Hi, we've got a new one for the equine dentistry range: a full-mouth speculum. Vets and dental technicians need the jaws of a sedated horse held apart by the incisors while they examine and rasp the cheek teeth, with both hands free and the mouth clear. It's worn on the head like a bridle. Most work is done with the incisors about 80 or 100 mm apart, so I want it to hold at both of those within 5 mm. It should also hold at a smaller opening to start with, and at 110 mm or more for the far back teeth. Plan on 1,500 a year.

It must never let go by itself. A horse leans on it with up to 300 N for minutes, and a sudden bite can reach 3,800 N; after that it must still work, with nothing bent. When the user wants it shut, that has to be quick and take no more than 25 N per hand. Heads vary: up to 200 mm across the cheeks, and 760 to 1,200 mm for the headpiece over the poll. The incisor row is an arc about 75 mm wide. Sometimes the incisors themselves need work, so we also need a padded pair of rests that bear on the gums, and swapping them in the stable shouldn't need tools.

It gets saliva, blood, disinfectant and a scrub after every horse, and it will be dropped on concrete. Edges on the parts along the cheeks should be rounded to 1 mm or more. Someone wears out their arms putting this on twenty horses a day, so keep the complete set, with the spare rests, under 2.8 kg.

---

**What the bite does to the frame**

The sudden bite sizes everything. Two side frames share 3,800 N, so each takes 1,900 N. The incisors bear 18 mm ahead of the pins that carry the bite plates, and the hinge lies 190.5 mm behind those pins, so the bite has a lever of about 208 mm. Whatever locks the frame works on a much shorter lever. The steady 300 N adds no stress of note, but it asks that the lock cannot creep out of engagement.

**Holding the jaws open**

| Option | At the brief's limits | Verdict |
|---|---|---|
| Screw jack on each side | 110 mm of opening moves a point 70 mm from the hinge by about 37 mm: 25 turns at 1.5 mm pitch, and as many to shut | Too slow to shut |
| Toothed hub at the hinge, 20 mm radius | 1,900 × 208 / 20 = 19.8 kN on one tooth | Too heavily loaded |
| Toothed bar between the arms, about 68 mm below the hinge | 1,900 × 208 / 68 = 5.8 kN on one tooth | Chosen |

The bar pivots in a lug on the lower arm and runs back through a leg that hangs from the upper arm. The leg's lower end is the catch. Pulling the jaws open drives the bar rearward, and its teeth click over the catch. The bite then pulls the bar forward against the catch, so bar, leg and lower arm form a triangle with the bar in tension.

With teeth 8 mm apart on a lever of about 70 mm, each notch opens the incisors by 8 × 208 / 70 = 24 mm. Five teeth hold them about 31, 56, 79, 102 and 124 mm apart. The tongue at the rear of the lower arm stops against the upper arm at 36.5°, 4° past the last notch.

**A lock that tightens under load**

The back of the catch is undercut by 4°. The bar lies at a different angle in each notch, so the tooth faces lean from 7.5° on the outermost to 17.5° on the innermost, and each lies flat on the catch. The load draws the bar into its notch. The price is that the user must ease the jaws slightly wider before lifting the bars.

A spring above each pivot turns the bar down: 17 coils of 1.5 mm wire, about 6.2 N/mm, compressed 16 mm to 99 N. It acts 21 mm from the pivot and the thumb paddle is 143 mm away, so lifting takes 99 × 21 / 143 = 15 N with the jaws shut and about 16 N at full lift. In the notches the spring is longer and it takes less.

**Fitting wide heads without binding**

Fixed plates would set one width of frame. Instead each plate ear hooks round an upright pin in a forked arm tip, and the frames swing. The pins are 144 mm apart. For 200 mm cheeks and 14 mm arms, the hinges must each move out 107 − 72 = 35 mm, which is 10.6° of swing. The geometry is laid out for 15°.

Spread frames no longer have their hinges in line, so the ears must roll in the forks as the jaws open. The fork gap is 7 mm for a 6 mm ear, and the outer prong falls away on both sides of a 3 mm crest. The ear can roll until 1 mm of play is used over 8.5 mm, about 6.4°. I estimate that 15° of spread asks for just under 6°.

**Changing the rests by hand**

Screwed plates would need a tool. The hooks open forward, and the straps pull the frames back, so the pins stay seated. The middle of each fork's root stands 0.6 mm behind the ear and stops it sliding off. With the straps undone and the frames swung out about a quarter turn, the pins slide free. The padded gum bars have the same hooks. One bite plate shape serves above and below, turned over.

**Pieces, materials and processes**

Halfway along the upper arm the bite makes 1,900 × 118 = 224 N·m. In a section about 19 × 14 mm with R5 edges that is about 330 MPa, already above the yield of annealed 304, and the pierced leg is worse. The steel must be both stainless and hardenable.

| Piece | Material | Process and what it asks |
|---|---|---|
| Upper and lower arms | 420 stainless, 40 HRC | Investment cast, the upper arm's window cored; slots sawn, fork gaps milled, holes drilled and tapped; rounded edges |
| Ratchet bars | 420, 46 HRC | Drop forged, teeth milled; 5° draft, parted on the middle |
| Bite plates | 420, 40 HRC | Investment cast, ears milled; walls of 2 mm or more |
| Gum bars | 420, 46 HRC | Laser cut from 6 mm plate, waved in a press; large bend radii |
| Pivot screws, plate pins | 420, 40 HRC | Turned and threaded |
| Springs | 304 wire | Coiled |
| Straps | Polyester webbing coated with polyurethane | Cut and punched hot, which seals the core, then folded |
| Gum sleeves | EPDM rubber | Moulded round a waved core as closed tubes; 27.5 mm wide inside, to slip over the 23 mm hooks |

Arms sawn from plate would still need the window cut through the leg from front to back and R5 edges all round. Casting gives both. Left and right arms are sawn and drilled from the same castings, so 3,000 a year of each justify the wax tools. The bars are simple enough to forge flat.

Bought parts are four 19 mm centre-bar roller buckles, and the M3 binding posts and screws that close the strap folds.

**Joints that cannot pinch**

Hinge and bar pivot use the same countersunk shoulder screw. Its shoulder seats on the far wall of the slot, so tightening cannot draw the walls onto the 6 mm blade in its 6.2 mm slot. The plate pins are a longer version that ties the two prongs of a fork together.

**Order of assembly**

1. Fit the plate pins in the forks with thread locker and dress their ends flush.
2. Feed each ratchet bar through its leg from behind, eye first.
3. Put the spring in the lower arm, bring the lug over the bar's eye and fit the pivot screw.
4. Lever the lower arm against the spring and fit the hinge screw last.
5. Lay the plates back to back, hook the frames on and swing them in.
6. Thread the straps, add the buckles and close the folds.
7. Slip the sleeves over the hooks onto the gum bars.

**Check against the brief**

| Target | Verdict |
|---|---|
| 80 and 100 mm, within 5 mm | Met: 79 and 102 mm |
| A smaller opening, and 110 mm or more | Met: 31 and 56 mm; 124 mm |
| 300 N without letting go | Met by geometry: every tooth face is undercut; to be confirmed by test |
| 3,800 N with nothing bent | To be tested. Estimated peaks are 835 MPa at a tooth root and at the middle of a gum bar (yield about 1,200) and 830 MPa at the top of the leg's window (yield about 1,000) |
| Shut with 25 N per hand or less | Missed while the horse leans: the paddles take about 16 N at most, but easing the jaws wider first, against 300 N, takes 150 N per hand. Each frame needs an easing lever that the fingers squeeze toward the paddle, so that one grip of 25 N works both. Its gain must exceed 150 / 25 = 6 in every notch, with friction on top, to be tested. Once the jaws are eased, shutting is quick: one lift of both paddles frees every notch |
| Cheeks up to 200 mm | Met: 229 mm between the arms at the hinges at 15° |
| Headpiece 760 to 1,200 mm | Met: 690 mm at the innermost holes, and 40 steps of 19 mm beyond |
| Hands free, mouth clear | Met: ratchets and straps hold it, the arms lie outside the cheeks, and in the 79 mm notch the two 3.5 mm plate floors leave about 72 mm between them at the incisors |
| 75 mm incisor row | Met: the tray's seat follows the arc, 43 to 57.5 mm from its centre, unbroken over that width |
| Gum rests, no tools | Met: with the straps undone the hooks come off their pins by hand, and 1.5 mm of rubber pads the bars |
| Washing | Not shown: the coated webbing and the rubber take up no water, but 420 tempered to 40 or 46 HRC loses corrosion resistance, and chlorine disinfectants can pit it. It must be passivated and soak-tested, and the blind spring pockets need drain holes. Leather would need drying and care that twenty horses a day don't allow |
| Drops on concrete | To be tested |
| Edges of 1 mm | Missed in part: outlines R5, strap slots R1.5, fork tips R1, but the edges at the fork gaps, window, sawn slots, tongue, catch and teeth are only broken in polishing, and the ears have R0.8 on the bite plates and R0.6 on the gum bars. They need 1 mm too, and the teeth, the catch and the leg at its window new stress sums, since the rounding takes bearing face and section from them |
| Under 2.8 kg | Missed: about 3.4 kg by estimate |

The mass is the price of the 3,800 N bite, and I put strength first, but 0.6 kg must go, and whatever the other changes add: the arms need hollowing from both faces between fork and hinge, where the stress is a third of yield, or two thirds with one side holding alone. Taking half of the roughly 0.9 kg there saves 0.45 kg; the other 0.15 kg and the additions must come off the bite plates and the ends of the gum bars. Two other weak spots remain. The ears have up to 1 mm of play, which casting scatter can add to or use up, so the fork gaps and the cast ears must be milled to their 7 and 6 mm. If one ratchet slips, the other holds alone, but I expect it to bend above about 2,300 N. That could close on a hand, so each side must hold 3,800 N alone: the leg needs 3,800 / 2,300 = 1.65 times the strength at its window, and the teeth must follow, which adds mass. Each speculum is to be proof loaded to 3,800 N before it is sold, and its castings and bars crack tested.

The easing levers, the drain holes, the remaining 1 mm edges, the lighter arms, plates and gum bars, and the stronger legs and teeth are not in the model that follows. All must be drawn, and the sums repeated, before release. If the set then still exceeds 2.8 kg, ask the buyer whether that may pass.

design.py (build123d, millimetres) builds the pieces and their assembly, and ends with product, the parts list, where each made piece names the folder of its shop programs. Its other words: bodies: what moves as one, the first standing still; joins: how the copies of a body hold; joints: a tree, each at 0 in the pose drawn; loose: taken away before the rest moves; stops: copies that meet at the end of a range; loops: pins that close a linkage; followers: pushed along until they touch; springs: their two ends; order: each copy with the way it comes from, and how far; show: about six seconds of the product at work; stands: false if it is held, hung or bolted down; slings: cloth or cord fast to two bodies; bends: pressed aside as the other moves; in_place: wound, tied or threaded where it sits; yearly: how many are made in a year; spec: the ratings, loads, sizes and flows of such a product; turn: leaves its place by turning.

FILE: design.py
"""Full-mouth ratchet speculum for horses, with its straps and two spare gum bars."""
from functools import cache
from math import copysign, cos, radians, sin, tan

from build123d import *


# Side frames: x runs back from the plate pin, y up from where the forks meet, z across.
# Outlines are lists of corners (x, y, radius).
LEFT, RIGHT = 1, -1  # the way along z to the outer face
UPPER, LOWER = 1, -1
ARM_W, ARM_EDGE = 14, 5
HINGE, PIVOT, CATCH = (190.5, 13), (135, -47.5), (211, -53)
FORK_TIP, FORK_H, FORK_MID, FORK_GAP, FORK_ROOT, FORK_EDGE = -7, 21.5, 12, 7, 19, 1
KEEPER_X, KEEPER_W, KEEPER_R = 11.6, 3, 1.5  # the middle of the fork's root comes forward and keeps a hook on its pin
FORK_FLARE = 0.8  # the outer prong falls away to both sides, so that an ear can roll 6 degrees in the fork
UPPER_OUTLINE = [(-9, -6, 5.5), (-9, FORK_H, 5.5), (8, FORK_H, 25), (62, 58.5, 62), (135, 47, 7), (146, 60.5, 7),
                 (179, 55.5, 7), (186, 42.5, 6), (210.5, 42, 7), (214, 9, 6), (207, 3, 9), (207.5, -20, 60),
                 (212.5, -45, 30), (212.5, -62, 5.5), (202, -62, 5.5), (170, 19, 12), (57, 41.5, 55), (29, 19, 22), (25.5, -6, 5.5)]
LOWER_OUTLINE = [(-9, 6, 5.5), (-9, -FORK_H, 5.5), (24, -FORK_H, 20), (65, -48.5, 8), (91, -48.5, 8), (114, -37, 12),
                 (129, -57.5, 9.5), (147.5, -57.5, 9.5), (138, -18, 9), (168, -4, 60), (196.8, 0.1, 5.5), (198.6, 20.3, 7.2),
                 (187, 20.3, 7.2), (179, 12.5, 10), (150, 1.5, 150), (65, -34, 72), (27, -8, 10), (25.5, 6, 5.5)]
STRAP_SLOT, SLOT_EDGE = (23, 6), 1.5
NOSE_SLOT, HEAD_SLOT, CHIN_SLOT = Location((163, 49.5), -9), Location((203.5, 26), -84), Location((78, -40), 180)
BLADE_T, SLOT_W = 6, 6.2  # the lower arm's tongue and the ratchet bar, and the sawn slots that guide them
TAPER_FROM, TONGUE_FROM, TONGUE_BLEND = 143, 166, 20
LUG_SAW_D, LUG_SAW_AT = 63, (149.5, -64.5)  # the lug's slot ends in the arc of its saw
LEG_SAW_D, LEG_SAW_AT = 80, (164, -5)  # the hinge's too, and its floor stops the tongue's heel
WINDOW_W, WINDOW_L, WINDOW_TOP = 7, 35, -4  # the bar passes the leg through a cored window with a round top
SILL_ANGLE, SILL_R = 30, 0.5  # its sill slopes up to the catch, and is flat over the whole width of the bar
CATCH_LEAN = 4  # the back of the catch is undercut
OPENING = 36.5  # degrees from shut until the tongue's heel stops

# Ratchet bar, about its pivot. The notches hold the incisors 31, 56, 79, 102 and 124 mm apart.
# Its back is humped over the gullets, where the bite bends it most
BAR_OUTLINE = [(-8.5, -13, 8), (28, 2, 8), (73, -11.5, 6), (108, 19, 14), (123, 7, 4), (140, 12, 0), (139, 16, 0), (129, 13, 3),
               (111, 30, 22), (80, 24.5, 40), (48, 33, 30), (17.5, 25.5, 2), (14.4, 11, 2.5), (6, 13, 6), (-8.5, 5, 8)]
BAR_EDGE, DRAFT = 1.5, 5  # it is forged flat, parted on its middle
TOOTH_FIRST, TOOTH_PITCH = 36, 8
# y of the tip, the lean that lays the face flat on the catch, the height of the face and the radius of its root
TEETH = [(2, 17.5, 9.3, 2.5), (-1, 16.5, 8.4, 1.6), (-3.7, 14, 8.6, 1.6), (-6, 11, 8.8, 1.6), (-7.6, 7.5, 8.9, 1.6)]
TIP_R, TOOTH_LAND, HEEL_R = 0.5, 3.5, 2.5
TEETH_FROM, TEETH_TO = (14, -4.5), (92, 4)  # where the milled edge runs out
DROP, LIFT = -20, 4.5  # degrees into the last notch, and up until the hump over the eye meets the floor of the lug's slot
PADDLE_AT, PADDLE_L, PADDLE_W, PADDLE_T = Location((129, 12), 11), 28, 14, 5.5
SPRING_D, SPRING_WIRE, SPRING_COILS, SPRING_FREE, SPRING_FITTED = 9, 1.5, 17, 50, 34  # 15 N at the paddle, 7 N in the last notch
SPRING_SEAT = Location((16, 18.5), -12)  # x along the spring, which leans the way that its seat swings
SPIGOT_D, SPIGOT_L, POCKET_D, DRILL_POINT = 5.5, 5, 11, 118  # the spring's seats
POCKET = Pos(PIVOT) * SPRING_SEAT * Pos(X=-SPRING_FITTED) * Rot(Y=90)

# Pivot screws and plate pins are countersunk shoulder screws, set with thread locker.
# Each is tapped into the far wall and seats its shoulder there, so that it ties both walls and can't draw them together.
BORE_D, SHANK_D, HEAD_D, HEAD_LAND, END_CHAMFER = 8, 7.9, 11, 0.2, 0.35
THREAD_D, THREAD_PITCH, RUN_OUT_D, RUN_OUT_L = 6, 0.5, 6.5, 1  # the wall is counterbored for the thread's run-out
PIVOT_SCREW = (ARM_W, (ARM_W + SLOT_W) / 2)  # from the top of the head to the end, and to the shoulder
PLATE_PIN = (FORK_H, 16.5)  # it enters from the face on which the forks meet, and its end is dressed flush
RECESS_L, RECESS_W, RECESS_DEPTH, RECESS_CONE = 6.5, 1.5, 2, 3.6  # a milled cross recess

# Bite plates and gum bars: x runs back from the line of the pins, y across, z toward the teeth
HOOK_Y, HOOK_W, HOOK_R, EAR_T, EAR_EDGE, FRONT, BACK = 72, 8.7, 11, 6, 0.8, -10, 17.3
EAR_END = HOOK_Y + HOOK_R
PLATE_HEEL = [(HOOK_R, 69, 3), (BACK, 63.7, 2)]  # meets the flank of the fork's root when the frame is swung in
GUM_HEEL, GUM_EDGE = [(HOOK_R, 62, 3), (BACK, 62, 1.5)], 0.6
TOE_IN, TOE_OUT, UNHOOKED = 5, 15, 90  # degrees from parallel frames: against that heel, on the widest head, and to change plates
TRAY_X, TRAY_R, FLOOR_T, FLOOR_R, RIM_T, RIM_H = 31, 64, 3.5, 57.5, 2, 18
PLATE_GAP = 0.1  # under each plate, so that the forks meet first
PLATE_FRONT = [(FRONT, -50, 20), (-55, 0, TRAY_R), (FRONT, 50, 20)]
TONGUE_ROOM_X, TONGUE_ROOM_R, TONGUE_ROOM_BLEND = 50, 49, 12
RAMP_TOP, RAMP_FOOT, RAMP_RISE = 25, 43, 8  # the floor rises behind the incisors
WAVE, WAVE_R = [(0, -1.5), (28, 7.5), (50, 0)], 28  # (y, z) along half a gum bar
SLEEVE_L, SLEEVE_T, SLEEVE_PLAY = 116, 1.5, 0.1

# Straps, buckles and strap screws
STRAP_W, STRAP_T, END_R, HOLE_D, HOLE_PITCH = 19, 2, 6, 4, 19
TAB, LAP, NECK_R = 16, 2.1, 12  # a turned-back end, the step between its two layers, and the bend into a loop
EYE, FOLD = (8.4, 23.6), (3.1, 10)  # radius and leg angle of the loops round an arm's bar and a buckle's bar
EYE_OFFSET, TONGUE_SLIT = 6.4, 18
BUCKLE_L, BUCKLE_W, BUCKLE_RIM, BUCKLE_T, BUCKLE_RISE, BUCKLE_BOW, BUCKLE_EDGE = 60, 34, 5.5, 3.5, 10, 20, 1.2
BUCKLE_BAR, TONGUE_D, TONGUE_EYE, TONGUE_BEND, ROLLER_D, ROLLER_L = 4, 3, 8, 2.5, 6.5, 21
OVER_BAR = 5.2  # from a buckle's bar to the middle of the strap that it holds
POST_HEAD_D, POST_HEAD_H, POST_RIM, POST_DOME = 9.5, 1.6, 0.5, 9
POST_THREAD, POST_PITCH, POST_SCREW_L = 3, 0.5, 3.5

SPREAD, PITCH, HEIGHT = 10, 2, 54.9
POSE = Pos(Z=HEIGHT) * Rot(Y=-PITCH)
FRAME = {side: POSE * Pos(Y=-side * HOOK_Y) * Rot(Z=-side * SPREAD) * Rot(X=90) for side in (LEFT, RIGHT)}
GUM_PLACES = [Location((233, -187, 4.7), 61), Location((210, -235, 10.7), 54) * Rot(X=180)]


def roundings(corners):
    """For each corner (x, y, radius): where its arc starts and ends, and its radius, negative in a left turn."""
    points, arcs = [Vector(x, y) for x, y, _ in corners], []
    for k, (p, (_, _, radius)) in enumerate(zip(points, corners)):
        come, go = (p - points[k - 1]).normalized(), (points[(k + 1) % len(points)] - p).normalized()
        reach = radius * tan(radians(come.get_angle(go)) / 2)
        arcs.append((p - come * reach, p + go * reach, copysign(radius, go.cross(come).Z)))
    return arcs


def outline(corners):
    """A face from corners (x, y, radius)."""
    arcs = roundings(corners)
    with BuildSketch() as sketch:
        with BuildLine():
            for k, (start, end, radius) in enumerate(arcs):
                Line(arcs[k - 1][1], start)
                if radius:
                    RadiusArc(start, end, radius)
        make_face()
    return sketch.face()


def slab(corners, width, edge):
    """An outline made thick about its plane, with rounded edges."""
    with BuildPart() as part:
        extrude(Pos(Z=-width / 2) * outline(corners), width)
        fillet(part.faces().filter_by(Axis.Z).edges(), edge)
    return part.part


def fork_gap(jaw):
    """The room between the prongs."""
    side, middle = (FORK_ROOT, FORK_FLARE, FORK_GAP / 2 - 0.1), (KEEPER_X, 0, KEEPER_R)
    with BuildPart() as gap:
        for z, (root, flare, corner) in ((-ARM_W / 2, side), (-KEEPER_W / 2, middle), (KEEPER_W / 2, middle), (ARM_W / 2, side)):
            with BuildSketch(Pos(0, jaw * (FORK_MID + flare / 2), z)):
                RectangleRounded(2 * root, FORK_GAP + flare, corner)
        loft(ruled=True)
    return gap.part


@cache
def arm_blank(jaw):
    """An arm with its strap slots and fork, before it becomes a left or a right one."""
    with BuildPart() as arm:
        add(slab(UPPER_OUTLINE if jaw == UPPER else LOWER_OUTLINE, ARM_W, ARM_EDGE))
        with BuildSketch(*([NOSE_SLOT, HEAD_SLOT] if jaw == UPPER else [CHIN_SLOT])):
            SlotOverall(*STRAP_SLOT)
        extrude(amount=ARM_W, both=True, mode=Mode.SUBTRACT)
        fillet(sharp_edges(arm.part), SLOT_EDGE)
        with Locations((0, -jaw * 5)):  # the face on which the forks meet
            Box(60, 10, 2 * ARM_W, mode=Mode.SUBTRACT)
        split(bisect_by=Plane.YZ.offset(FORK_TIP))
        fillet(sharp_edges(arm.part), FORK_EDGE)
        add(fork_gap(jaw), mode=Mode.SUBTRACT)
    return arm.part


def turned(profile):
    """A round solid from corners (radius, z)."""
    with BuildPart() as part:
        with BuildSketch(Plane.XZ):
            Polygon(*dict.fromkeys([(0, profile[0][1]), *profile, (0, profile[-1][1])]), align=None)
        revolve()
    return part.part


def pin_place(jaw):
    return Rot(X=90 * jaw)


def screw_place(at, side):
    return Pos(at) * Rot(X=0 if side == LEFT else 180) * Pos(Z=ARM_W / 2)


def screw_cut(end, shoulder):
    """Countersink, bore, run-out and thread."""
    sink, bore, run_out, tapped = HEAD_D / 2 + HEAD_LAND, BORE_D / 2, RUN_OUT_D / 2, THREAD_D / 2
    return turned([(sink + 1, 1), (bore, bore - sink), (bore, -shoulder), (run_out, -shoulder), (run_out, -shoulder - RUN_OUT_L),
                   (tapped, -shoulder - RUN_OUT_L), (tapped, -end - 1)])


def tongue_flank(stock=0):
    """Corners (x, z) of what is taken off one side of the lower arm to leave its tongue."""
    flank, end = BLADE_T / 2 + stock, HINGE[0] + 20
    return [(TAPER_FROM, ARM_W / 2 + 0.5 + stock, 0), (TONGUE_FROM, flank, TONGUE_BLEND), (end, flank, 0), (end, ARM_W, 0)]


def window():
    x, y = CATCH
    sill = [(x - WINDOW_L, y - WINDOW_L * tan(radians(SILL_ANGLE)), 0), (x, y, SILL_R),
            (x - 5 * tan(radians(CATCH_LEAN)), y - 5, 0), (x + 5, y - 5, 0)]
    with BuildPart() as core:
        add(slab(sill + [(x + 5, 5, 0), (x - WINDOW_L, 5, 0)], WINDOW_W, SILL_R))
        with BuildSketch(Plane.YZ.offset(x)):
            with Locations((y, 0)):
                SlotOverall(2 * (WINDOW_TOP - y), WINDOW_W)
        extrude(amount=WINDOW_L, both=True, mode=Mode.INTERSECT)
    return core.part


def upper_blank():
    with BuildPart() as arm:
        add(arm_blank(UPPER))
        with Locations(Location(CATCH, -CATCH_LEAN)):  # the flat on which the teeth bear
            Box(5, 40, ARM_W, align=(Align.MIN, Align.CENTER, Align.CENTER), mode=Mode.SUBTRACT)
        add(window(), mode=Mode.SUBTRACT)
    return arm.part


def lower_blank(stock=0):
    with BuildPart() as arm:
        add(arm_blank(LOWER))
        with BuildSketch(Plane.XZ):
            add(outline(tongue_flank(stock)))
            mirror(about=Plane.XZ)
        extrude(amount=30, both=True, mode=Mode.SUBTRACT)
    return arm.part


def make_upper_arm(side):
    with BuildPart() as arm:
        add(upper_blank())
        with Locations(LEG_SAW_AT):
            Cylinder(LEG_SAW_D / 2, SLOT_W, mode=Mode.SUBTRACT)
        add([pin_place(UPPER) * screw_cut(*PLATE_PIN), screw_place(HINGE, side) * screw_cut(*PIVOT_SCREW)], mode=Mode.SUBTRACT)
    return arm.part


def pocket_profile():
    """(radius, z) from the drill's point to the mouth; the spring stands on the cone at z = 0."""
    slope = tan(radians(90 - DRILL_POINT / 2))
    return [(0, -SPRING_D / 2 * slope), (POCKET_D / 2, (POCKET_D - SPRING_D) / 2 * slope), (POCKET_D / 2, SPRING_FITTED)]


def make_lower_arm(side):
    with BuildPart() as arm:
        add(lower_blank())
        with Locations(LUG_SAW_AT):
            Cylinder(LUG_SAW_D / 2, SLOT_W, mode=Mode.SUBTRACT)
        with Locations(HINGE):
            Hole(BORE_D / 2)
        add(POCKET * turned(pocket_profile()), mode=Mode.SUBTRACT)
        add([pin_place(LOWER) * screw_cut(*PLATE_PIN), screw_place(PIVOT, side) * screw_cut(*PIVOT_SCREW)], mode=Mode.SUBTRACT)
    return arm.part


def teeth():
    """Corners of the toothed edge. The faces are undercut, so that the bite draws the bar into its notch."""
    corners = []
    for k, (y, lean, height, root) in enumerate(TEETH):
        tip = Location((TOOTH_FIRST + k * TOOTH_PITCH, y), -lean)
        corners += [(*point(tip, u, v)[:2], r) for u, v, r in ((0, height, root), (0, 0, TIP_R), (TOOTH_LAND, 0, HEEL_R))]
    return [(*TEETH_FROM, 0), *corners, (*TEETH_TO, 0)]


def bar_blank(side, stock=0):
    """The forging: a blade with the spring's spigot, and the thumb paddle standing out from its outer face."""
    half, reach = BLADE_T / 2 + stock, PADDLE_W - BLADE_T / 2
    with BuildPart() as paddle:
        with BuildSketch(Plane.YZ):
            Trapezoid(PADDLE_T, reach + 1, 90 - DRAFT, align=(Align.CENTER, Align.MIN))
        extrude(amount=PADDLE_L)
        with BuildSketch(Plane.XZ):
            SlotOverall(PADDLE_L, 2 * reach, align=(Align.MIN, Align.CENTER))
        extrude(amount=PADDLE_T, both=True, mode=Mode.INTERSECT)
        fillet([edge for edge in paddle.edges() if edge.center().Z > 1 and edge.length > PADDLE_T], BAR_EDGE)
        mirror(about=Plane.XY)
        split(bisect_by=Plane((0, 0, -side * half), z_dir=(0, 0, side)))
    with BuildPart() as bar:
        extrude(outline(BAR_OUTLINE), half, dir=(0, 0, 1), taper=DRAFT)
        fillet(bar.faces().sort_by(Axis.Z)[-1].edges(), BAR_EDGE)
        mirror(about=Plane.XY)
        add(PADDLE_AT * paddle.part)
        add(SPRING_SEAT * Rot(Y=-90) * turned([(SPIGOT_D / 2, -2), (SPIGOT_D / 2, SPIGOT_L - SPIGOT_D / 2), (0, SPIGOT_L)]))
    return bar.part


def make_ratchet_bar(side):
    with BuildPart() as bar:
        add(bar_blank(side))
        extrude(outline(teeth() + [(TEETH_TO[0], -20, 0), (TEETH_FROM[0], -20, 0)]), BLADE_T, both=True, mode=Mode.SUBTRACT)
        Hole(BORE_D / 2)
    return bar.part


def screw_profile(end, shoulder):
    """(radius, z) from the threaded end to the top of the head."""
    thread, shank, head = THREAD_D / 2, SHANK_D / 2, HEAD_D / 2
    return [(thread - END_CHAMFER, -end), (thread, END_CHAMFER - end), (thread, -shoulder), (shank - HEAD_LAND, -shoulder),
            (shank, HEAD_LAND - shoulder), (shank, shank - head - HEAD_LAND), (head, -HEAD_LAND), (head, 0)]


def shoulder_screw(size):
    with BuildPart() as screw:
        add(turned(screw_profile(*size)))
        with BuildSketch():
            SlotOverall(RECESS_L, RECESS_W)
            SlotOverall(RECESS_L, RECESS_W, rotation=90)
        extrude(amount=-RECESS_DEPTH, mode=Mode.SUBTRACT)
        Cone(0, RECESS_CONE, RECESS_CONE, mode=Mode.SUBTRACT)
    return screw.part


def make_pivot_screw():
    return shoulder_screw(PIVOT_SCREW)


def make_plate_pin():
    return shoulder_screw(PLATE_PIN)


def make_ratchet_spring():
    with BuildPart() as spring:
        with BuildSketch():
            Circle(SPRING_D / 2)
            Circle(SPRING_D / 2 - SPRING_WIRE, mode=Mode.SUBTRACT)
        extrude(amount=SPRING_FITTED)
    return spring.part


def hooked_bar(heel, front=()):
    """The outline that plates and gum bars share: a hook at each end, open to the front, its back round about the pin."""
    near, far, root = HOOK_Y - HOOK_W / 2, HOOK_Y + HOOK_W / 2, HOOK_W / 2
    half = [(FRONT, near, 1.5), (root, near, root - 0.05), (root, far, root - 0.05), (FRONT - 2, far, 1.2),
            (FRONT / 2, EAR_END, 9), (HOOK_R, EAR_END, HOOK_R), *heel]
    return [*front, *half, *[(x, -y, r) for x, y, r in reversed(half)]]


def sharp_edges(part):
    """The outside edges at which faces meet at a clear angle."""
    normals = {}
    for face in part.faces():
        for edge in face.edges():
            normals.setdefault(edge, []).append(face.normal_at(edge @ 0.5))
    return [edge for edge, n in normals.items() if n[0].get_angle(n[-1]) > 25 and not edge.is_interior]


def make_bite_plate():
    top = FORK_MID + EAR_T / 2
    with BuildPart() as plate:
        extrude(Pos(Z=PLATE_GAP) * outline(hooked_bar(PLATE_HEEL, PLATE_FRONT)), RIM_H - PLATE_GAP)
        with BuildSketch(Plane.YZ):  # room under the ears for the forks' inner prongs
            add(outline([(FLOOR_R + 2, -1, 0), (FLOOR_R + 4, top - EAR_T, 2), (EAR_END + 1, top - EAR_T, 0), (EAR_END + 1, -1, 0)]))
            mirror(about=Plane.YZ)
        extrude(amount=EAR_END, both=True, mode=Mode.SUBTRACT)
        with Locations((TONGUE_ROOM_X, 0)):
            Hole(TONGUE_ROOM_R)
        fillet(plate.edges(Select.LAST).filter_by(Axis.Z).group_by(Axis.X)[-1], TONGUE_ROOM_BLEND)
        with BuildSketch(Plane.XZ):  # the rim falls from the front to the ears
            add(outline([(TRAY_X - TRAY_R - 3, RIM_H, 0), (FRONT - 4, top, 30), (TRAY_X, top, 0), (TRAY_X, RIM_H + 1, 0)]))
        extrude(amount=EAR_END, both=True, mode=Mode.SUBTRACT)
        with BuildSketch(Plane.XZ.shift_origin((TRAY_X, 0, 0))):  # the recess for the teeth, and the hollow under its ramp
            add(outline([(RAMP_TOP, RIM_H, 0), (RAMP_TOP, FLOOR_T + RAMP_RISE, 0), (RAMP_FOOT, FLOOR_T, 20),
                         (FLOOR_R, FLOOR_T, 2), (TRAY_R - RIM_T, RIM_H, 0)]))
            Polygon((RAMP_TOP, -1), (RAMP_FOOT, -1), (RAMP_TOP, RAMP_RISE), align=None)
        revolve(axis=Axis((TRAY_X, 0, 0), (0, 0, 1)), mode=Mode.SUBTRACT)
        fillet(sharp_edges(plate.part), EAR_EDGE)
    return plate.part


def wave(half):
    """The middle line of a gum bar, from y = -half to half."""
    with BuildLine(Plane.YZ) as line:
        points = WAVE + [(half, 0)]
        FilletPolyline([(-y, z) for y, z in points[:0:-1]] + points, radius=WAVE_R)
    return line.wire()


def waved(section, half):
    """A section (x, z) swept along that line."""
    path = wave(half)
    with BuildPart() as part:
        sweep(Plane.XZ.offset(half) * section, path)
    return part.part


def make_gum_bar():
    band = waved(Rectangle(60, EAR_T), EAR_END + 1)
    with BuildPart() as bar:
        extrude(outline(hooked_bar(GUM_HEEL)), 15, both=True)
        add(band, mode=Mode.INTERSECT)
        fillet(sharp_edges(bar.part), GUM_EDGE)
    return bar.part


def sleeve_section(wall):
    """The room in a sleeve, or with a wall its outside."""
    back, front, top = BACK + SLEEVE_PLAY + wall, FRONT - SLEEVE_PLAY - wall, EAR_T / 2 + SLEEVE_PLAY + wall
    return outline([(back, top, wall), (front, top, wall), (front, -top, wall), (back, -top, wall)])


def make_gum_sleeve():
    """A closed tube, wide enough to slip over the bar's hooks."""
    with BuildPart() as sleeve:
        add(waved(sleeve_section(SLEEVE_T), SLEEVE_L / 2))
        add(waved(sleeve_section(0), SLEEVE_L / 2 + 1), mode=Mode.SUBTRACT)
    return sleeve.part


# A strap lies along a path of steps (straight run, angle of bend, radius, skew of the bend).
# On the path, x runs along the strap and z leaves its outer face.
def length(path):
    return sum(run + radians(abs(angle)) * radius / cos(radians(skew)) for run, angle, radius, skew in path)


def along(path, s):
    """The place on a path at length s."""
    place = Location()
    for run, angle, radius, skew in path:
        place, s = place * Pos(X=min(run, s)), s - run
        if s <= 0 or not angle:
            break
        arc = length([(0, angle, radius, skew)])
        gone, centre = min(s, arc), copysign(radius, angle)
        place *= Rot(Z=skew) * Pos(0, -gone * sin(radians(skew)), centre) * Rot(Y=-angle * gone / arc) * Pos(Z=-centre) * Rot(Z=-skew)
        s -= gone
    return place


def loop(radius, angle, run=TAB):
    """A teardrop that brings a strap back onto itself."""
    leg = ((radius + NECK_R) * cos(radians(angle)) - NECK_R - LAP / 2) / sin(radians(angle))
    return [(run, angle, NECK_R, 0), (leg, -180 - 2 * angle, radius, 0), (leg, angle, NECK_R, 0)]

ARM_END, BUCKLE_END, FREE_END = loop(*EYE), loop(*FOLD, 14) + [(TAB, 0, 0, 0)], [(12, 0, 0, 0)]
PATHS = {
    "Left cheek strap": ARM_END + [(18, -38, 28, 42), (11, -69, 27, 2)] + BUCKLE_END,
    "Right cheek strap": ARM_END + [(19, -129, 20, -17), (5, -20, 39, -28)] + BUCKLE_END,  # the same blank as the left one
    "Nose buckle strap": ARM_END + [(15, -53, 22, -18)] + BUCKLE_END,
    "Chin buckle strap": ARM_END + [(16, -9, 46, 12)] + BUCKLE_END,
    "Nose strap": ARM_END + [(19, -15, 186, 49), (5, -6, 59, 42), (22, -16, 65, -11), (3, -14, 182, -10), (5, -42, 131, 2)] + FREE_END,
    "Chin strap": ARM_END + [(14, -48, 26, 2), (4, 51, 28, -8), (6, 108, 13, 3), (14, -38, 17, -10), (21, -37, 32, 25),
                             (14, -16, 84, -37), (29, -17, 133, 12)] + FREE_END,
    "Crown strap": [(10, -48, 76, 20), (10, -29, 82, 8), (7, -77, 61, -18), (12, -25, 42, -8), (7, -16, 200, 18),
                    (4, -116, 32, 20), (6, -99, 32, 1), (4, -66, 48, 4), (3, -51, 88, 1), (14, -42, 59, 3),
                    (5, -66, 22, -10), (13, 215, 15, -2), (39, -86, 18, -24), (10, -71, 27, -2), (3, -11, 183, -5),
                    (22, -31, 68, 37), (21, -35, 76, 38), (15, -59, 78, -24), (4, -77, 33, -19), (7, -13, 90, -2)] + FREE_END,
}
# Where each strap hangs: side, slot, its swing inward about the slot's bar and its slant in the slot
HANGS = {"Left cheek strap": (LEFT, HEAD_SLOT, -5, -4), "Right cheek strap": (RIGHT, HEAD_SLOT, -120, 4),
         "Nose buckle strap": (LEFT, NOSE_SLOT, 42, 3), "Chin buckle strap": (LEFT, CHIN_SLOT, 101, -4),
         "Nose strap": (RIGHT, NOSE_SLOT, 70, -7), "Chin strap": (RIGHT, CHIN_SLOT, 117, 2)}
# Each buckle: the strap that it holds, the step that lies in it, its tilt on its bar, and the holes counted from its tongue.
# The crown strap's innermost holes close the headpiece to 690 mm from slot to slot, for a cob or an Arab
BUCKLES = {"Left cheek strap": ("Crown strap", 3, 11, range(-10, 12)), "Right cheek strap": ("Crown strap", 15, 6, range(-5, 15)),
           "Nose buckle strap": ("Nose strap", 5, 7, range(-1, 8)), "Chin buckle strap": ("Chin strap", 7, 26, range(-3, 7))}


def tongue_at(name, step):
    return length(PATHS[name][:step]) + PATHS[name][step][0] / 2


def slit_at(name):
    """The middle of the fold round a buckle's bar."""
    return length(PATHS[name]) - (length(loop(*FOLD)) + TAB) / 2


def strap_holes(name):
    holes = [tongue_at(name, step) + k * HOLE_PITCH for held, step, _, row in BUCKLES.values() if held == name for k in row]
    if name in HANGS:
        holes += [TAB / 2, TAB / 2 + length(ARM_END)]
    if name in BUCKLES:
        holes += [slit_at(name) + way * length(loop(*FOLD)) / 2 for way in (-1, 1)]
    return holes


def bend(path, k):
    """The bend of step k as a solid; a skewed one winds like a helix."""
    run, angle, radius, skew = path[k]
    start, end = length(path[:k]) + run, length(path[:k + 1])
    section = Rot(Z=skew) * Face.make_rect(STRAP_W / cos(radians(skew)), STRAP_T, Plane.YZ)
    with BuildPart() as part:
        if skew:
            loft([along(path, start + (end - start) * n / 8) * section for n in range(9)])
        else:
            place = along(path, start)
            revolve(place * section, Axis((0, 0, copysign(radius, angle)), (0, -angle, 0)).located(place), abs(angle))
    return part.part


def flat(path, k):
    """The straight run of step k as a solid, between the bends on either side."""
    run, angle, _, _ = path[k]
    before, after = (STRAP_W / 2 * tan(radians(path[n][3])) for n in (k - 1, k))
    first, last, edge = (0 if k else END_R), (0 if angle else END_R), STRAP_W / 2
    face = outline([(before, -edge, first), (run + after, -edge, last), (run - after, edge, last), (-before, edge, first)])
    return extrude(along(path, length(path[:k])) * Pos(Z=-STRAP_T / 2) * face, STRAP_T)


def make_strap(name):
    path = PATHS[name]
    with BuildPart() as strap:
        add([flat(path, k) for k in range(len(path))] + [bend(path, k) for k in range(len(path) - 1)])
        holes = strap_holes(name)
        if name in BUCKLES:  # the slit for the tongue
            holes += [slit_at(name) - TONGUE_SLIT / 2, slit_at(name) + TONGUE_SLIT / 2]
            with Locations(along(path, slit_at(name))):
                Box(4 * FOLD[0], HOLE_D, TONGUE_SLIT - HOLE_D, mode=Mode.SUBTRACT)
        with Locations([along(path, s) for s in holes]):
            Cylinder(HOLE_D / 2, STRAP_T + 1, mode=Mode.SUBTRACT)
    return strap.part


def strap_place(name):
    path = PATHS[name]
    if name in HANGS:
        side, slot, swing, slant = HANGS[name]
        bar = FRAME[side] * slot * Plane((0, EYE_OFFSET), x_dir=(0, 1, 0), z_dir=(0, 0, side)).location
        eye = along(path, (length(ARM_END) + TAB) / 2) * Pos(Z=-EYE[0]) * Rot(Y=90)
        return bar * Rot(0, swing, slant) * eye.inverse()
    cheek = "Left cheek strap"
    return buckle_place(cheek) * Pos(Z=OVER_BAR) * along(path, tongue_at(*BUCKLES[cheek][:2])).inverse()


def buckle_place(name):
    return strap_place(name) * along(PATHS[name], slit_at(name)) * Pos(Z=-FOLD[0]) * Rot(Y=BUCKLES[name][2] - 90)


def make_buckle():
    # A bought centre-bar buckle; its roller and its shut tongue are drawn in one with the frame
    end = BUCKLE_L / 2
    roller = Vector(end - BUCKLE_RIM / 2, 0, BUCKLE_RISE - 0.8)
    with BuildPart() as buckle:
        with BuildSketch(Plane.XZ):
            bow = [(-end - 1, BUCKLE_RISE + 0.5, 0), (0, -1.5, BUCKLE_BOW), (end + 1, BUCKLE_RISE + 0.5, 0)]
            add(outline([(x, z - BUCKLE_T / 2, r) for x, z, r in bow] + [(-x, z + BUCKLE_T / 2, r) for x, z, r in bow]))
        extrude(amount=BUCKLE_W, both=True)
        with BuildSketch():
            RectangleRounded(BUCKLE_L, BUCKLE_W, BUCKLE_RIM + 1.5)
            offset(amount=-BUCKLE_RIM, mode=Mode.SUBTRACT)
        extrude(amount=2 * BUCKLE_RISE, both=True, mode=Mode.INTERSECT)
        fillet(sharp_edges(buckle.part), BUCKLE_EDGE)
        Cylinder(BUCKLE_BAR / 2, BUCKLE_W - BUCKLE_RIM, rotation=(90, 0, 0))
        Cylinder(TONGUE_EYE / 2, TONGUE_D + 0.4, rotation=(90, 0, 0))
        with Locations(roller):
            Cylinder(ROLLER_D / 2, ROLLER_L, rotation=(90, 0, 0))
        with BuildLine(Plane.XZ):
            FilletPolyline((0, TONGUE_BEND), (0, BUCKLE_RISE - 1), (end, roller.Z + (ROLLER_D + TONGUE_D) / 2), radius=TONGUE_BEND)
        with BuildSketch(Plane.XY.offset(TONGUE_BEND)):
            Circle(TONGUE_D / 2)
        sweep()
    return buckle.part


def domed_head():
    with BuildPart() as head:
        with BuildSketch(Plane.XZ):
            r = POST_HEAD_D / 2
            add(outline([(0, 0, 0), (r, 0, 0), (r, POST_RIM, 0), (r / 2, POST_HEAD_H, POST_DOME), (0, POST_HEAD_H, 0)]))
        revolve()
    return head.part


def make_strap_post():
    with BuildPart() as post:
        add(domed_head())
        with BuildSketch():
            Circle(HOLE_D / 2)
            Circle(POST_THREAD / 2, mode=Mode.SUBTRACT)
        extrude(amount=-2 * STRAP_T)
    return post.part


def make_strap_screw():
    with BuildPart() as screw:
        add(domed_head())
        with BuildSketch():
            Circle(POST_THREAD / 2)
        extrude(amount=-POST_SCREW_L)
        with Locations((0, 0, POST_HEAD_H)):
            Box(POST_HEAD_D + 1, 1, POST_HEAD_H, rotation=(0, 0, 30), mode=Mode.SUBTRACT)
    return screw.part


def point(place, *at):
    return list((place * Pos(*at)).position)


def way(place, *to):
    return list((place * Pos(*to)).position - place.position)


# A post and screw close each loop: (strap, place on the outer face of its turned-back end)
POSTS = [(name, strap_place(name) * along(PATHS[name], s) * Pos(Z=STRAP_T / 2))
         for name in HANGS for s in [TAB / 2, length(PATHS[name]) - TAB / 2][:2 if name in BUCKLES else 1]]

if __name__ == "__main__":
    plate, spring, pin, screw = make_bite_plate(), make_ratchet_spring(), make_plate_pin(), make_pivot_screw()
    gum_bar, sleeve = make_gum_bar(), make_gum_sleeve()
    buckle, post, strap_screw = make_buckle(), make_strap_post(), make_strap_screw()
    straps = {name: strap_place(name) * make_strap(name) for name in PATHS}
    assembly = Compound(children=[
        *[POSE * Rot(X=turn) * plate for turn in (0, 180)],  # Bite plate
        FRAME[LEFT] * make_upper_arm(LEFT),  # Left upper arm-1
        FRAME[RIGHT] * make_upper_arm(RIGHT),  # Right upper arm-1
        FRAME[LEFT] * make_lower_arm(LEFT),  # Left lower arm-1
        FRAME[RIGHT] * make_lower_arm(RIGHT),  # Right lower arm-1
        FRAME[LEFT] * Pos(PIVOT) * make_ratchet_bar(LEFT),  # Left ratchet bar-1
        FRAME[RIGHT] * Pos(PIVOT) * make_ratchet_bar(RIGHT),  # Right ratchet bar-1
        *[FRAME[side] * screw_place(at, side) * screw for at in (HINGE, PIVOT) for side in FRAME],  # Pivot screw
        *[FRAME[side] * pin_place(jaw) * pin for jaw in (UPPER, LOWER) for side in FRAME],  # Plate pin
        *[FRAME[side] * POCKET * spring for side in FRAME],  # Ratchet spring
        straps["Left cheek strap"],  # Left cheek strap-1
        straps["Right cheek strap"],  # Right cheek strap-1
        straps["Crown strap"],  # Crown strap-1
        straps["Nose buckle strap"],  # Nose buckle strap-1
        straps["Nose strap"],  # Nose strap-1
        straps["Chin buckle strap"],  # Chin buckle strap-1
        straps["Chin strap"],  # Chin strap-1
        *[buckle_place(name) * buckle for name in BUCKLES],  # Buckle
        *[place * post for _, place in POSTS],  # Strap post
        *[place * Pos(Z=-STRAP_T - LAP) * Rot(X=180) * strap_screw for _, place in POSTS],  # Strap screw
        *[place * gum_bar for place in GUM_PLACES],  # Gum bar
        *[place * sleeve for place in GUM_PLACES],  # Gum sleeve
    ])

SIDES = [("Left", LEFT, 1), ("Right", RIGHT, 2)]  # name, side, number of its first screw, pin and spring
PEAK_BITE, INCISORS, WIDEST = 3800, (-18, 0, -FLOOR_T), 32.5  # newtons, where they bear, and degrees at the last notch
# The jaws open with the frames parallel; the ears' roll in the forks lets them do so up to TOE_OUT as well
PARALLEL = {"Left swing": SPREAD, "Right swing": SPREAD}
# The swing of a frame in use. Outward it has no stop: with the straps undone it goes on to UNHOOKED and comes off
SWING = [SPREAD - TOE_OUT, SPREAD + TOE_IN]


def made(*names, material="stainless steel 420", finish="polished stainless steel", **more):
    return {name: {"folder": name.lower().replace(" ", "_"), "material": material, "finish": finish, **more} for name in names}


def thread(male, d, pitch, z0, z1, place=Location()):
    return [{"male": male, "d": d, "pitch": pitch, "from": point(place, 0, 0, z0), "to": point(place, 0, 0, z1)}]


def screw_thread(male, size, place=Location()):
    end, shoulder = size
    return thread(male, THREAD_D, THREAD_PITCH, -shoulder - RUN_OUT_L, -end, place)


def arm_threads(jaw, at, side):
    return screw_thread(False, PLATE_PIN, pin_place(jaw)) + screw_thread(False, PIVOT_SCREW, screw_place(at, side))


def carrier(strap):
    """The body on which a strap hangs."""
    side, slot = HANGS[strap][:2]
    return f"{'Left' if side == LEFT else 'Right'} {'lower' if slot is CHIN_SLOT else 'upper'}"


def harness(body):
    """The straps, buckles and strap screws that a body carries."""
    return ([f"{name}-1" for name in HANGS if carrier(name) == body]
            + [f"Buckle-{k}" for k, name in enumerate(BUCKLES, 1) if carrier(name) == body]
            + [f"Strap {part}-{k}" for k, (name, _) in enumerate(POSTS, 1) if carrier(name) == body for part in ("post", "screw")])


def frame_joints(n, side):
    frame, across = FRAME[side], way(FRAME[side], 0, 0, 1)
    return [{"name": f"{n} swing", "type": "hinge", "on": "upper plate", "moves": f"{n} upper", "at": point(frame, 0, FORK_MID),
             "axis": way(frame, 0, side), "range": SWING},
            {"name": f"{n} open", "type": "hinge", "on": f"{n} upper", "moves": f"{n} lower", "at": point(frame, *HINGE), "axis": across,
             "range": [0, OPENING], "after": PARALLEL, "holds_by": [f"{n} ratchet bar-1", f"{n} upper arm-1"], "lifted": True},
            {"name": f"{n} ratchet", "type": "hinge", "on": f"{n} lower", "moves": f"{n} bar", "at": point(frame, *PIVOT), "axis": across,
             "range": [DROP, LIFT]}]


def frame_stops(n):
    upper, lower = f"{n} upper arm-1", f"{n} lower arm-1"
    return [{"joint": f"{n} swing", "at": SWING[1], "between": [upper, "Bite plate-1"]},
            *[{"joint": f"{n} open", "at": at, "between": [lower, upper]} for at in (0, OPENING)],
            {"joint": f"{n} ratchet", "at": LIFT, "between": [f"{n} ratchet bar-1", lower]}]


def frame_order(n, side, k):
    """The bar goes through the leg eye first. The hinge's screw comes last, so that the lower arm can lever the spring in."""
    frame = FRAME[side]
    return {"group": n, "steps": [
        {"put": [f"{n} upper arm-1"]},
        {"put": [f"Plate pin-{k}"], "from": way(frame, 0, -1), "travel": 25},
        {"put": [f"{n} ratchet bar-1"], "path": [way(frame, *move) for move in ((0, 3), (8, 0), (14, -3), (28, 0), (20, 8), (25, 0))]},
        {"group": f"{n} jaw", "steps": [{"put": [f"{n} lower arm-1"]},
                                        {"put": [f"Plate pin-{k + 2}"], "from": way(frame, 0, 1), "travel": 25},
                                        {"put": [f"Ratchet spring-{k}"], "from": way(frame * POCKET, 0, 0, 1), "travel": 70}]},
        {"put": [f"@{n} jaw"], "from": way(frame, -1, 0), "travel": 60},
        *[{"put": [f"Pivot screw-{number}"], "from": way(frame, 0, 0, side), "travel": 16} for number in (k + 2, k)]]}


def strap_order(name):
    """A strap is threaded, its buckle goes on, and its loops are screwed shut with thread locker."""
    return [{"put": [f"{name}-1"], "in_place": "threaded"},
            *[{"put": [f"Buckle-{k}"], "along": f"{name}-1"} for k, strap in enumerate(BUCKLES, 1) if strap == name],
            *[{"put": [f"Strap {part}-{k}"], "from": way(place, 0, 0, z), "travel": 5}
              for k, (strap, place) in enumerate(POSTS, 1) if strap == name for part, z in (("post", 1), ("screw", -1))]]


product = {
    "name": "Horse mouth speculum",
    "yearly": 1500,
    "pieces": {
        **made("Left upper arm", threads=arm_threads(UPPER, HINGE, LEFT)),
        **made("Right upper arm", threads=arm_threads(UPPER, HINGE, RIGHT)),
        **made("Left lower arm", threads=arm_threads(LOWER, PIVOT, LEFT)),
        **made("Right lower arm", threads=arm_threads(LOWER, PIVOT, RIGHT)),
        **made("Bite plate", "Left ratchet bar", "Right ratchet bar", "Gum bar"),
        **made("Pivot screw", threads=screw_thread(True, PIVOT_SCREW)),
        **made("Plate pin", threads=screw_thread(True, PLATE_PIN)),
        **made("Ratchet spring", material="stainless steel 304"),
        **made("Gum sleeve", material="rubber", finish="black"),
        **made(*PATHS, material="fabric", finish="black"),  # polyester webbing coated with polyurethane
        "Buckle": {"bought": "centre-bar roller buckle, 19 mm", "material": "stainless steel 316", "finish": "polished stainless steel"},
        "Strap post": {"bought": "binding post M3 x 4", "material": "stainless steel 304", "finish": "stainless steel",
                       "threads": thread(False, POST_THREAD, POST_PITCH, 0, -2 * STRAP_T)},
        "Strap screw": {"bought": "binding screw M3 x 3.5", "material": "stainless steel 304", "finish": "stainless steel",
                        "threads": thread(True, POST_THREAD, POST_PITCH, 0, -POST_SCREW_L)},
    },
    "bodies": {
        "upper plate": ["Bite plate-1"], "lower plate": ["Bite plate-2"],
        **{f"{n} upper": [f"{n} upper arm-1", f"Pivot screw-{k}", f"Plate pin-{k}", *harness(f"{n} upper")] for n, _, k in SIDES},
        **{f"{n} lower": [f"{n} lower arm-1", f"Pivot screw-{k + 2}", f"Plate pin-{k + 2}", f"Ratchet spring-{k}",
                          *harness(f"{n} lower")] for n, _, k in SIDES},
        **{f"{n} bar": [f"{n} ratchet bar-1"] for n, _, _ in SIDES},
        **{f"spare {k}": [f"Gum bar-{k}", f"Gum sleeve-{k}"] for k in (1, 2)},
    },
    "joins": [
        # a strap's end is wound round its buckle's bar and shut by a strap screw; the buckle is free to turn there
        *[[f"{name}-1", f"Buckle-{k}", "tie"] for k, name in enumerate(BUCKLES, 1)],
    ],
    "joints": [
        *frame_joints("Left", LEFT), *frame_joints("Right", RIGHT),
        {"name": "lower hook", "type": "hinge", "on": "Left lower", "moves": "lower plate", "at": point(FRAME[LEFT], 0, -FORK_MID),
         "axis": way(FRAME[LEFT], 0, -1), "range": SWING},
        *[{"name": f"spare {k}", "type": "slide", "on": "upper plate", "moves": f"spare {k}", "at": point(place, 0, 0),
           "axis": [0, 0, 1], "range": [0, 20], "loose": True} for k, place in enumerate(GUM_PLACES, 1)],
    ],
    "loops": [{"between": ["lower plate", "Right lower"], "at": point(FRAME[RIGHT], 0, -FORK_MID), "axis": way(FRAME[RIGHT], 0, 1)}],
    "stops": [*frame_stops("Left"), *frame_stops("Right")],
    "followers": [{"joint": f"{n} ratchet", "between": [f"{n} ratchet bar-1", f"{n} upper arm-1"], "toward": -1} for n, _, _ in SIDES],
    "springs": [{"copy": f"Ratchet spring-{k}", "from": [f"{n} lower", point(FRAME[side] * POCKET, 0, 0)],
                 "to": [f"{n} bar", point(FRAME[side] * POCKET, 0, 0, SPRING_FITTED)]} for n, side, k in SIDES],
    "slings": [["Crown strap-1", "Left upper", "Right upper"], ["Nose strap-1", "Left upper", "Right upper"],
               ["Chin strap-1", "Left lower", "Right lower"]],
    "bends": [["Crown strap-1", copy] for copy in ("Right lower arm-1", "Left ratchet bar-1", "Right ratchet bar-1")],
    "order": [
        *[frame_order(*side) for side in SIDES],
        {"put": ["Bite plate-1"]},
        {"put": ["Bite plate-2"], "from": way(POSE, 0, 0, -1), "travel": 10},
        *[{"put": [f"@{n}"], "turn": {"at": point(FRAME[side], 0, 0), "axis": way(FRAME[side], 0, -side), "angle": UNHOOKED - SPREAD},
           "from": way(POSE, -1, 0), "travel": 30} for n, side, _ in SIDES],
        *[step for name in PATHS for step in strap_order(name)],
        {"put": ["Gum bar-1", "Gum bar-2"], "from": [0, 0, 1], "travel": 20},
        *[{"put": [f"Gum sleeve-{k}"], "in_place": "threaded"} for k in (1, 2)],  # slipped over a hook onto its bar
    ],
    "show": [{"move": PARALLEL, "seconds": 1},
             {"move": {**PARALLEL, "Left open": 21}, "seconds": 2.5},
             {"move": {**PARALLEL, "Left open": 21, "Left ratchet": -2, "Right ratchet": -2}, "seconds": 0.5},
             {"move": {**PARALLEL, "Left open": 0, "Left ratchet": 3, "Right ratchet": 3}, "seconds": 1.5},
             {"move": {"Left swing": 0, "Right swing": 0, "Left ratchet": 0, "Right ratchet": 0}, "seconds": 1}],
    "stands": False,
    "spec": {"loads": [{"on": "Bite plate-2", "newtons": PEAK_BITE, "way": way(POSE, 0, 0, 1), "at": point(POSE, *INCISORS)}],
             "work": [{"drive": "Left open", "by": "hand", "out": "Right open", "travel": WIDEST}]},
}
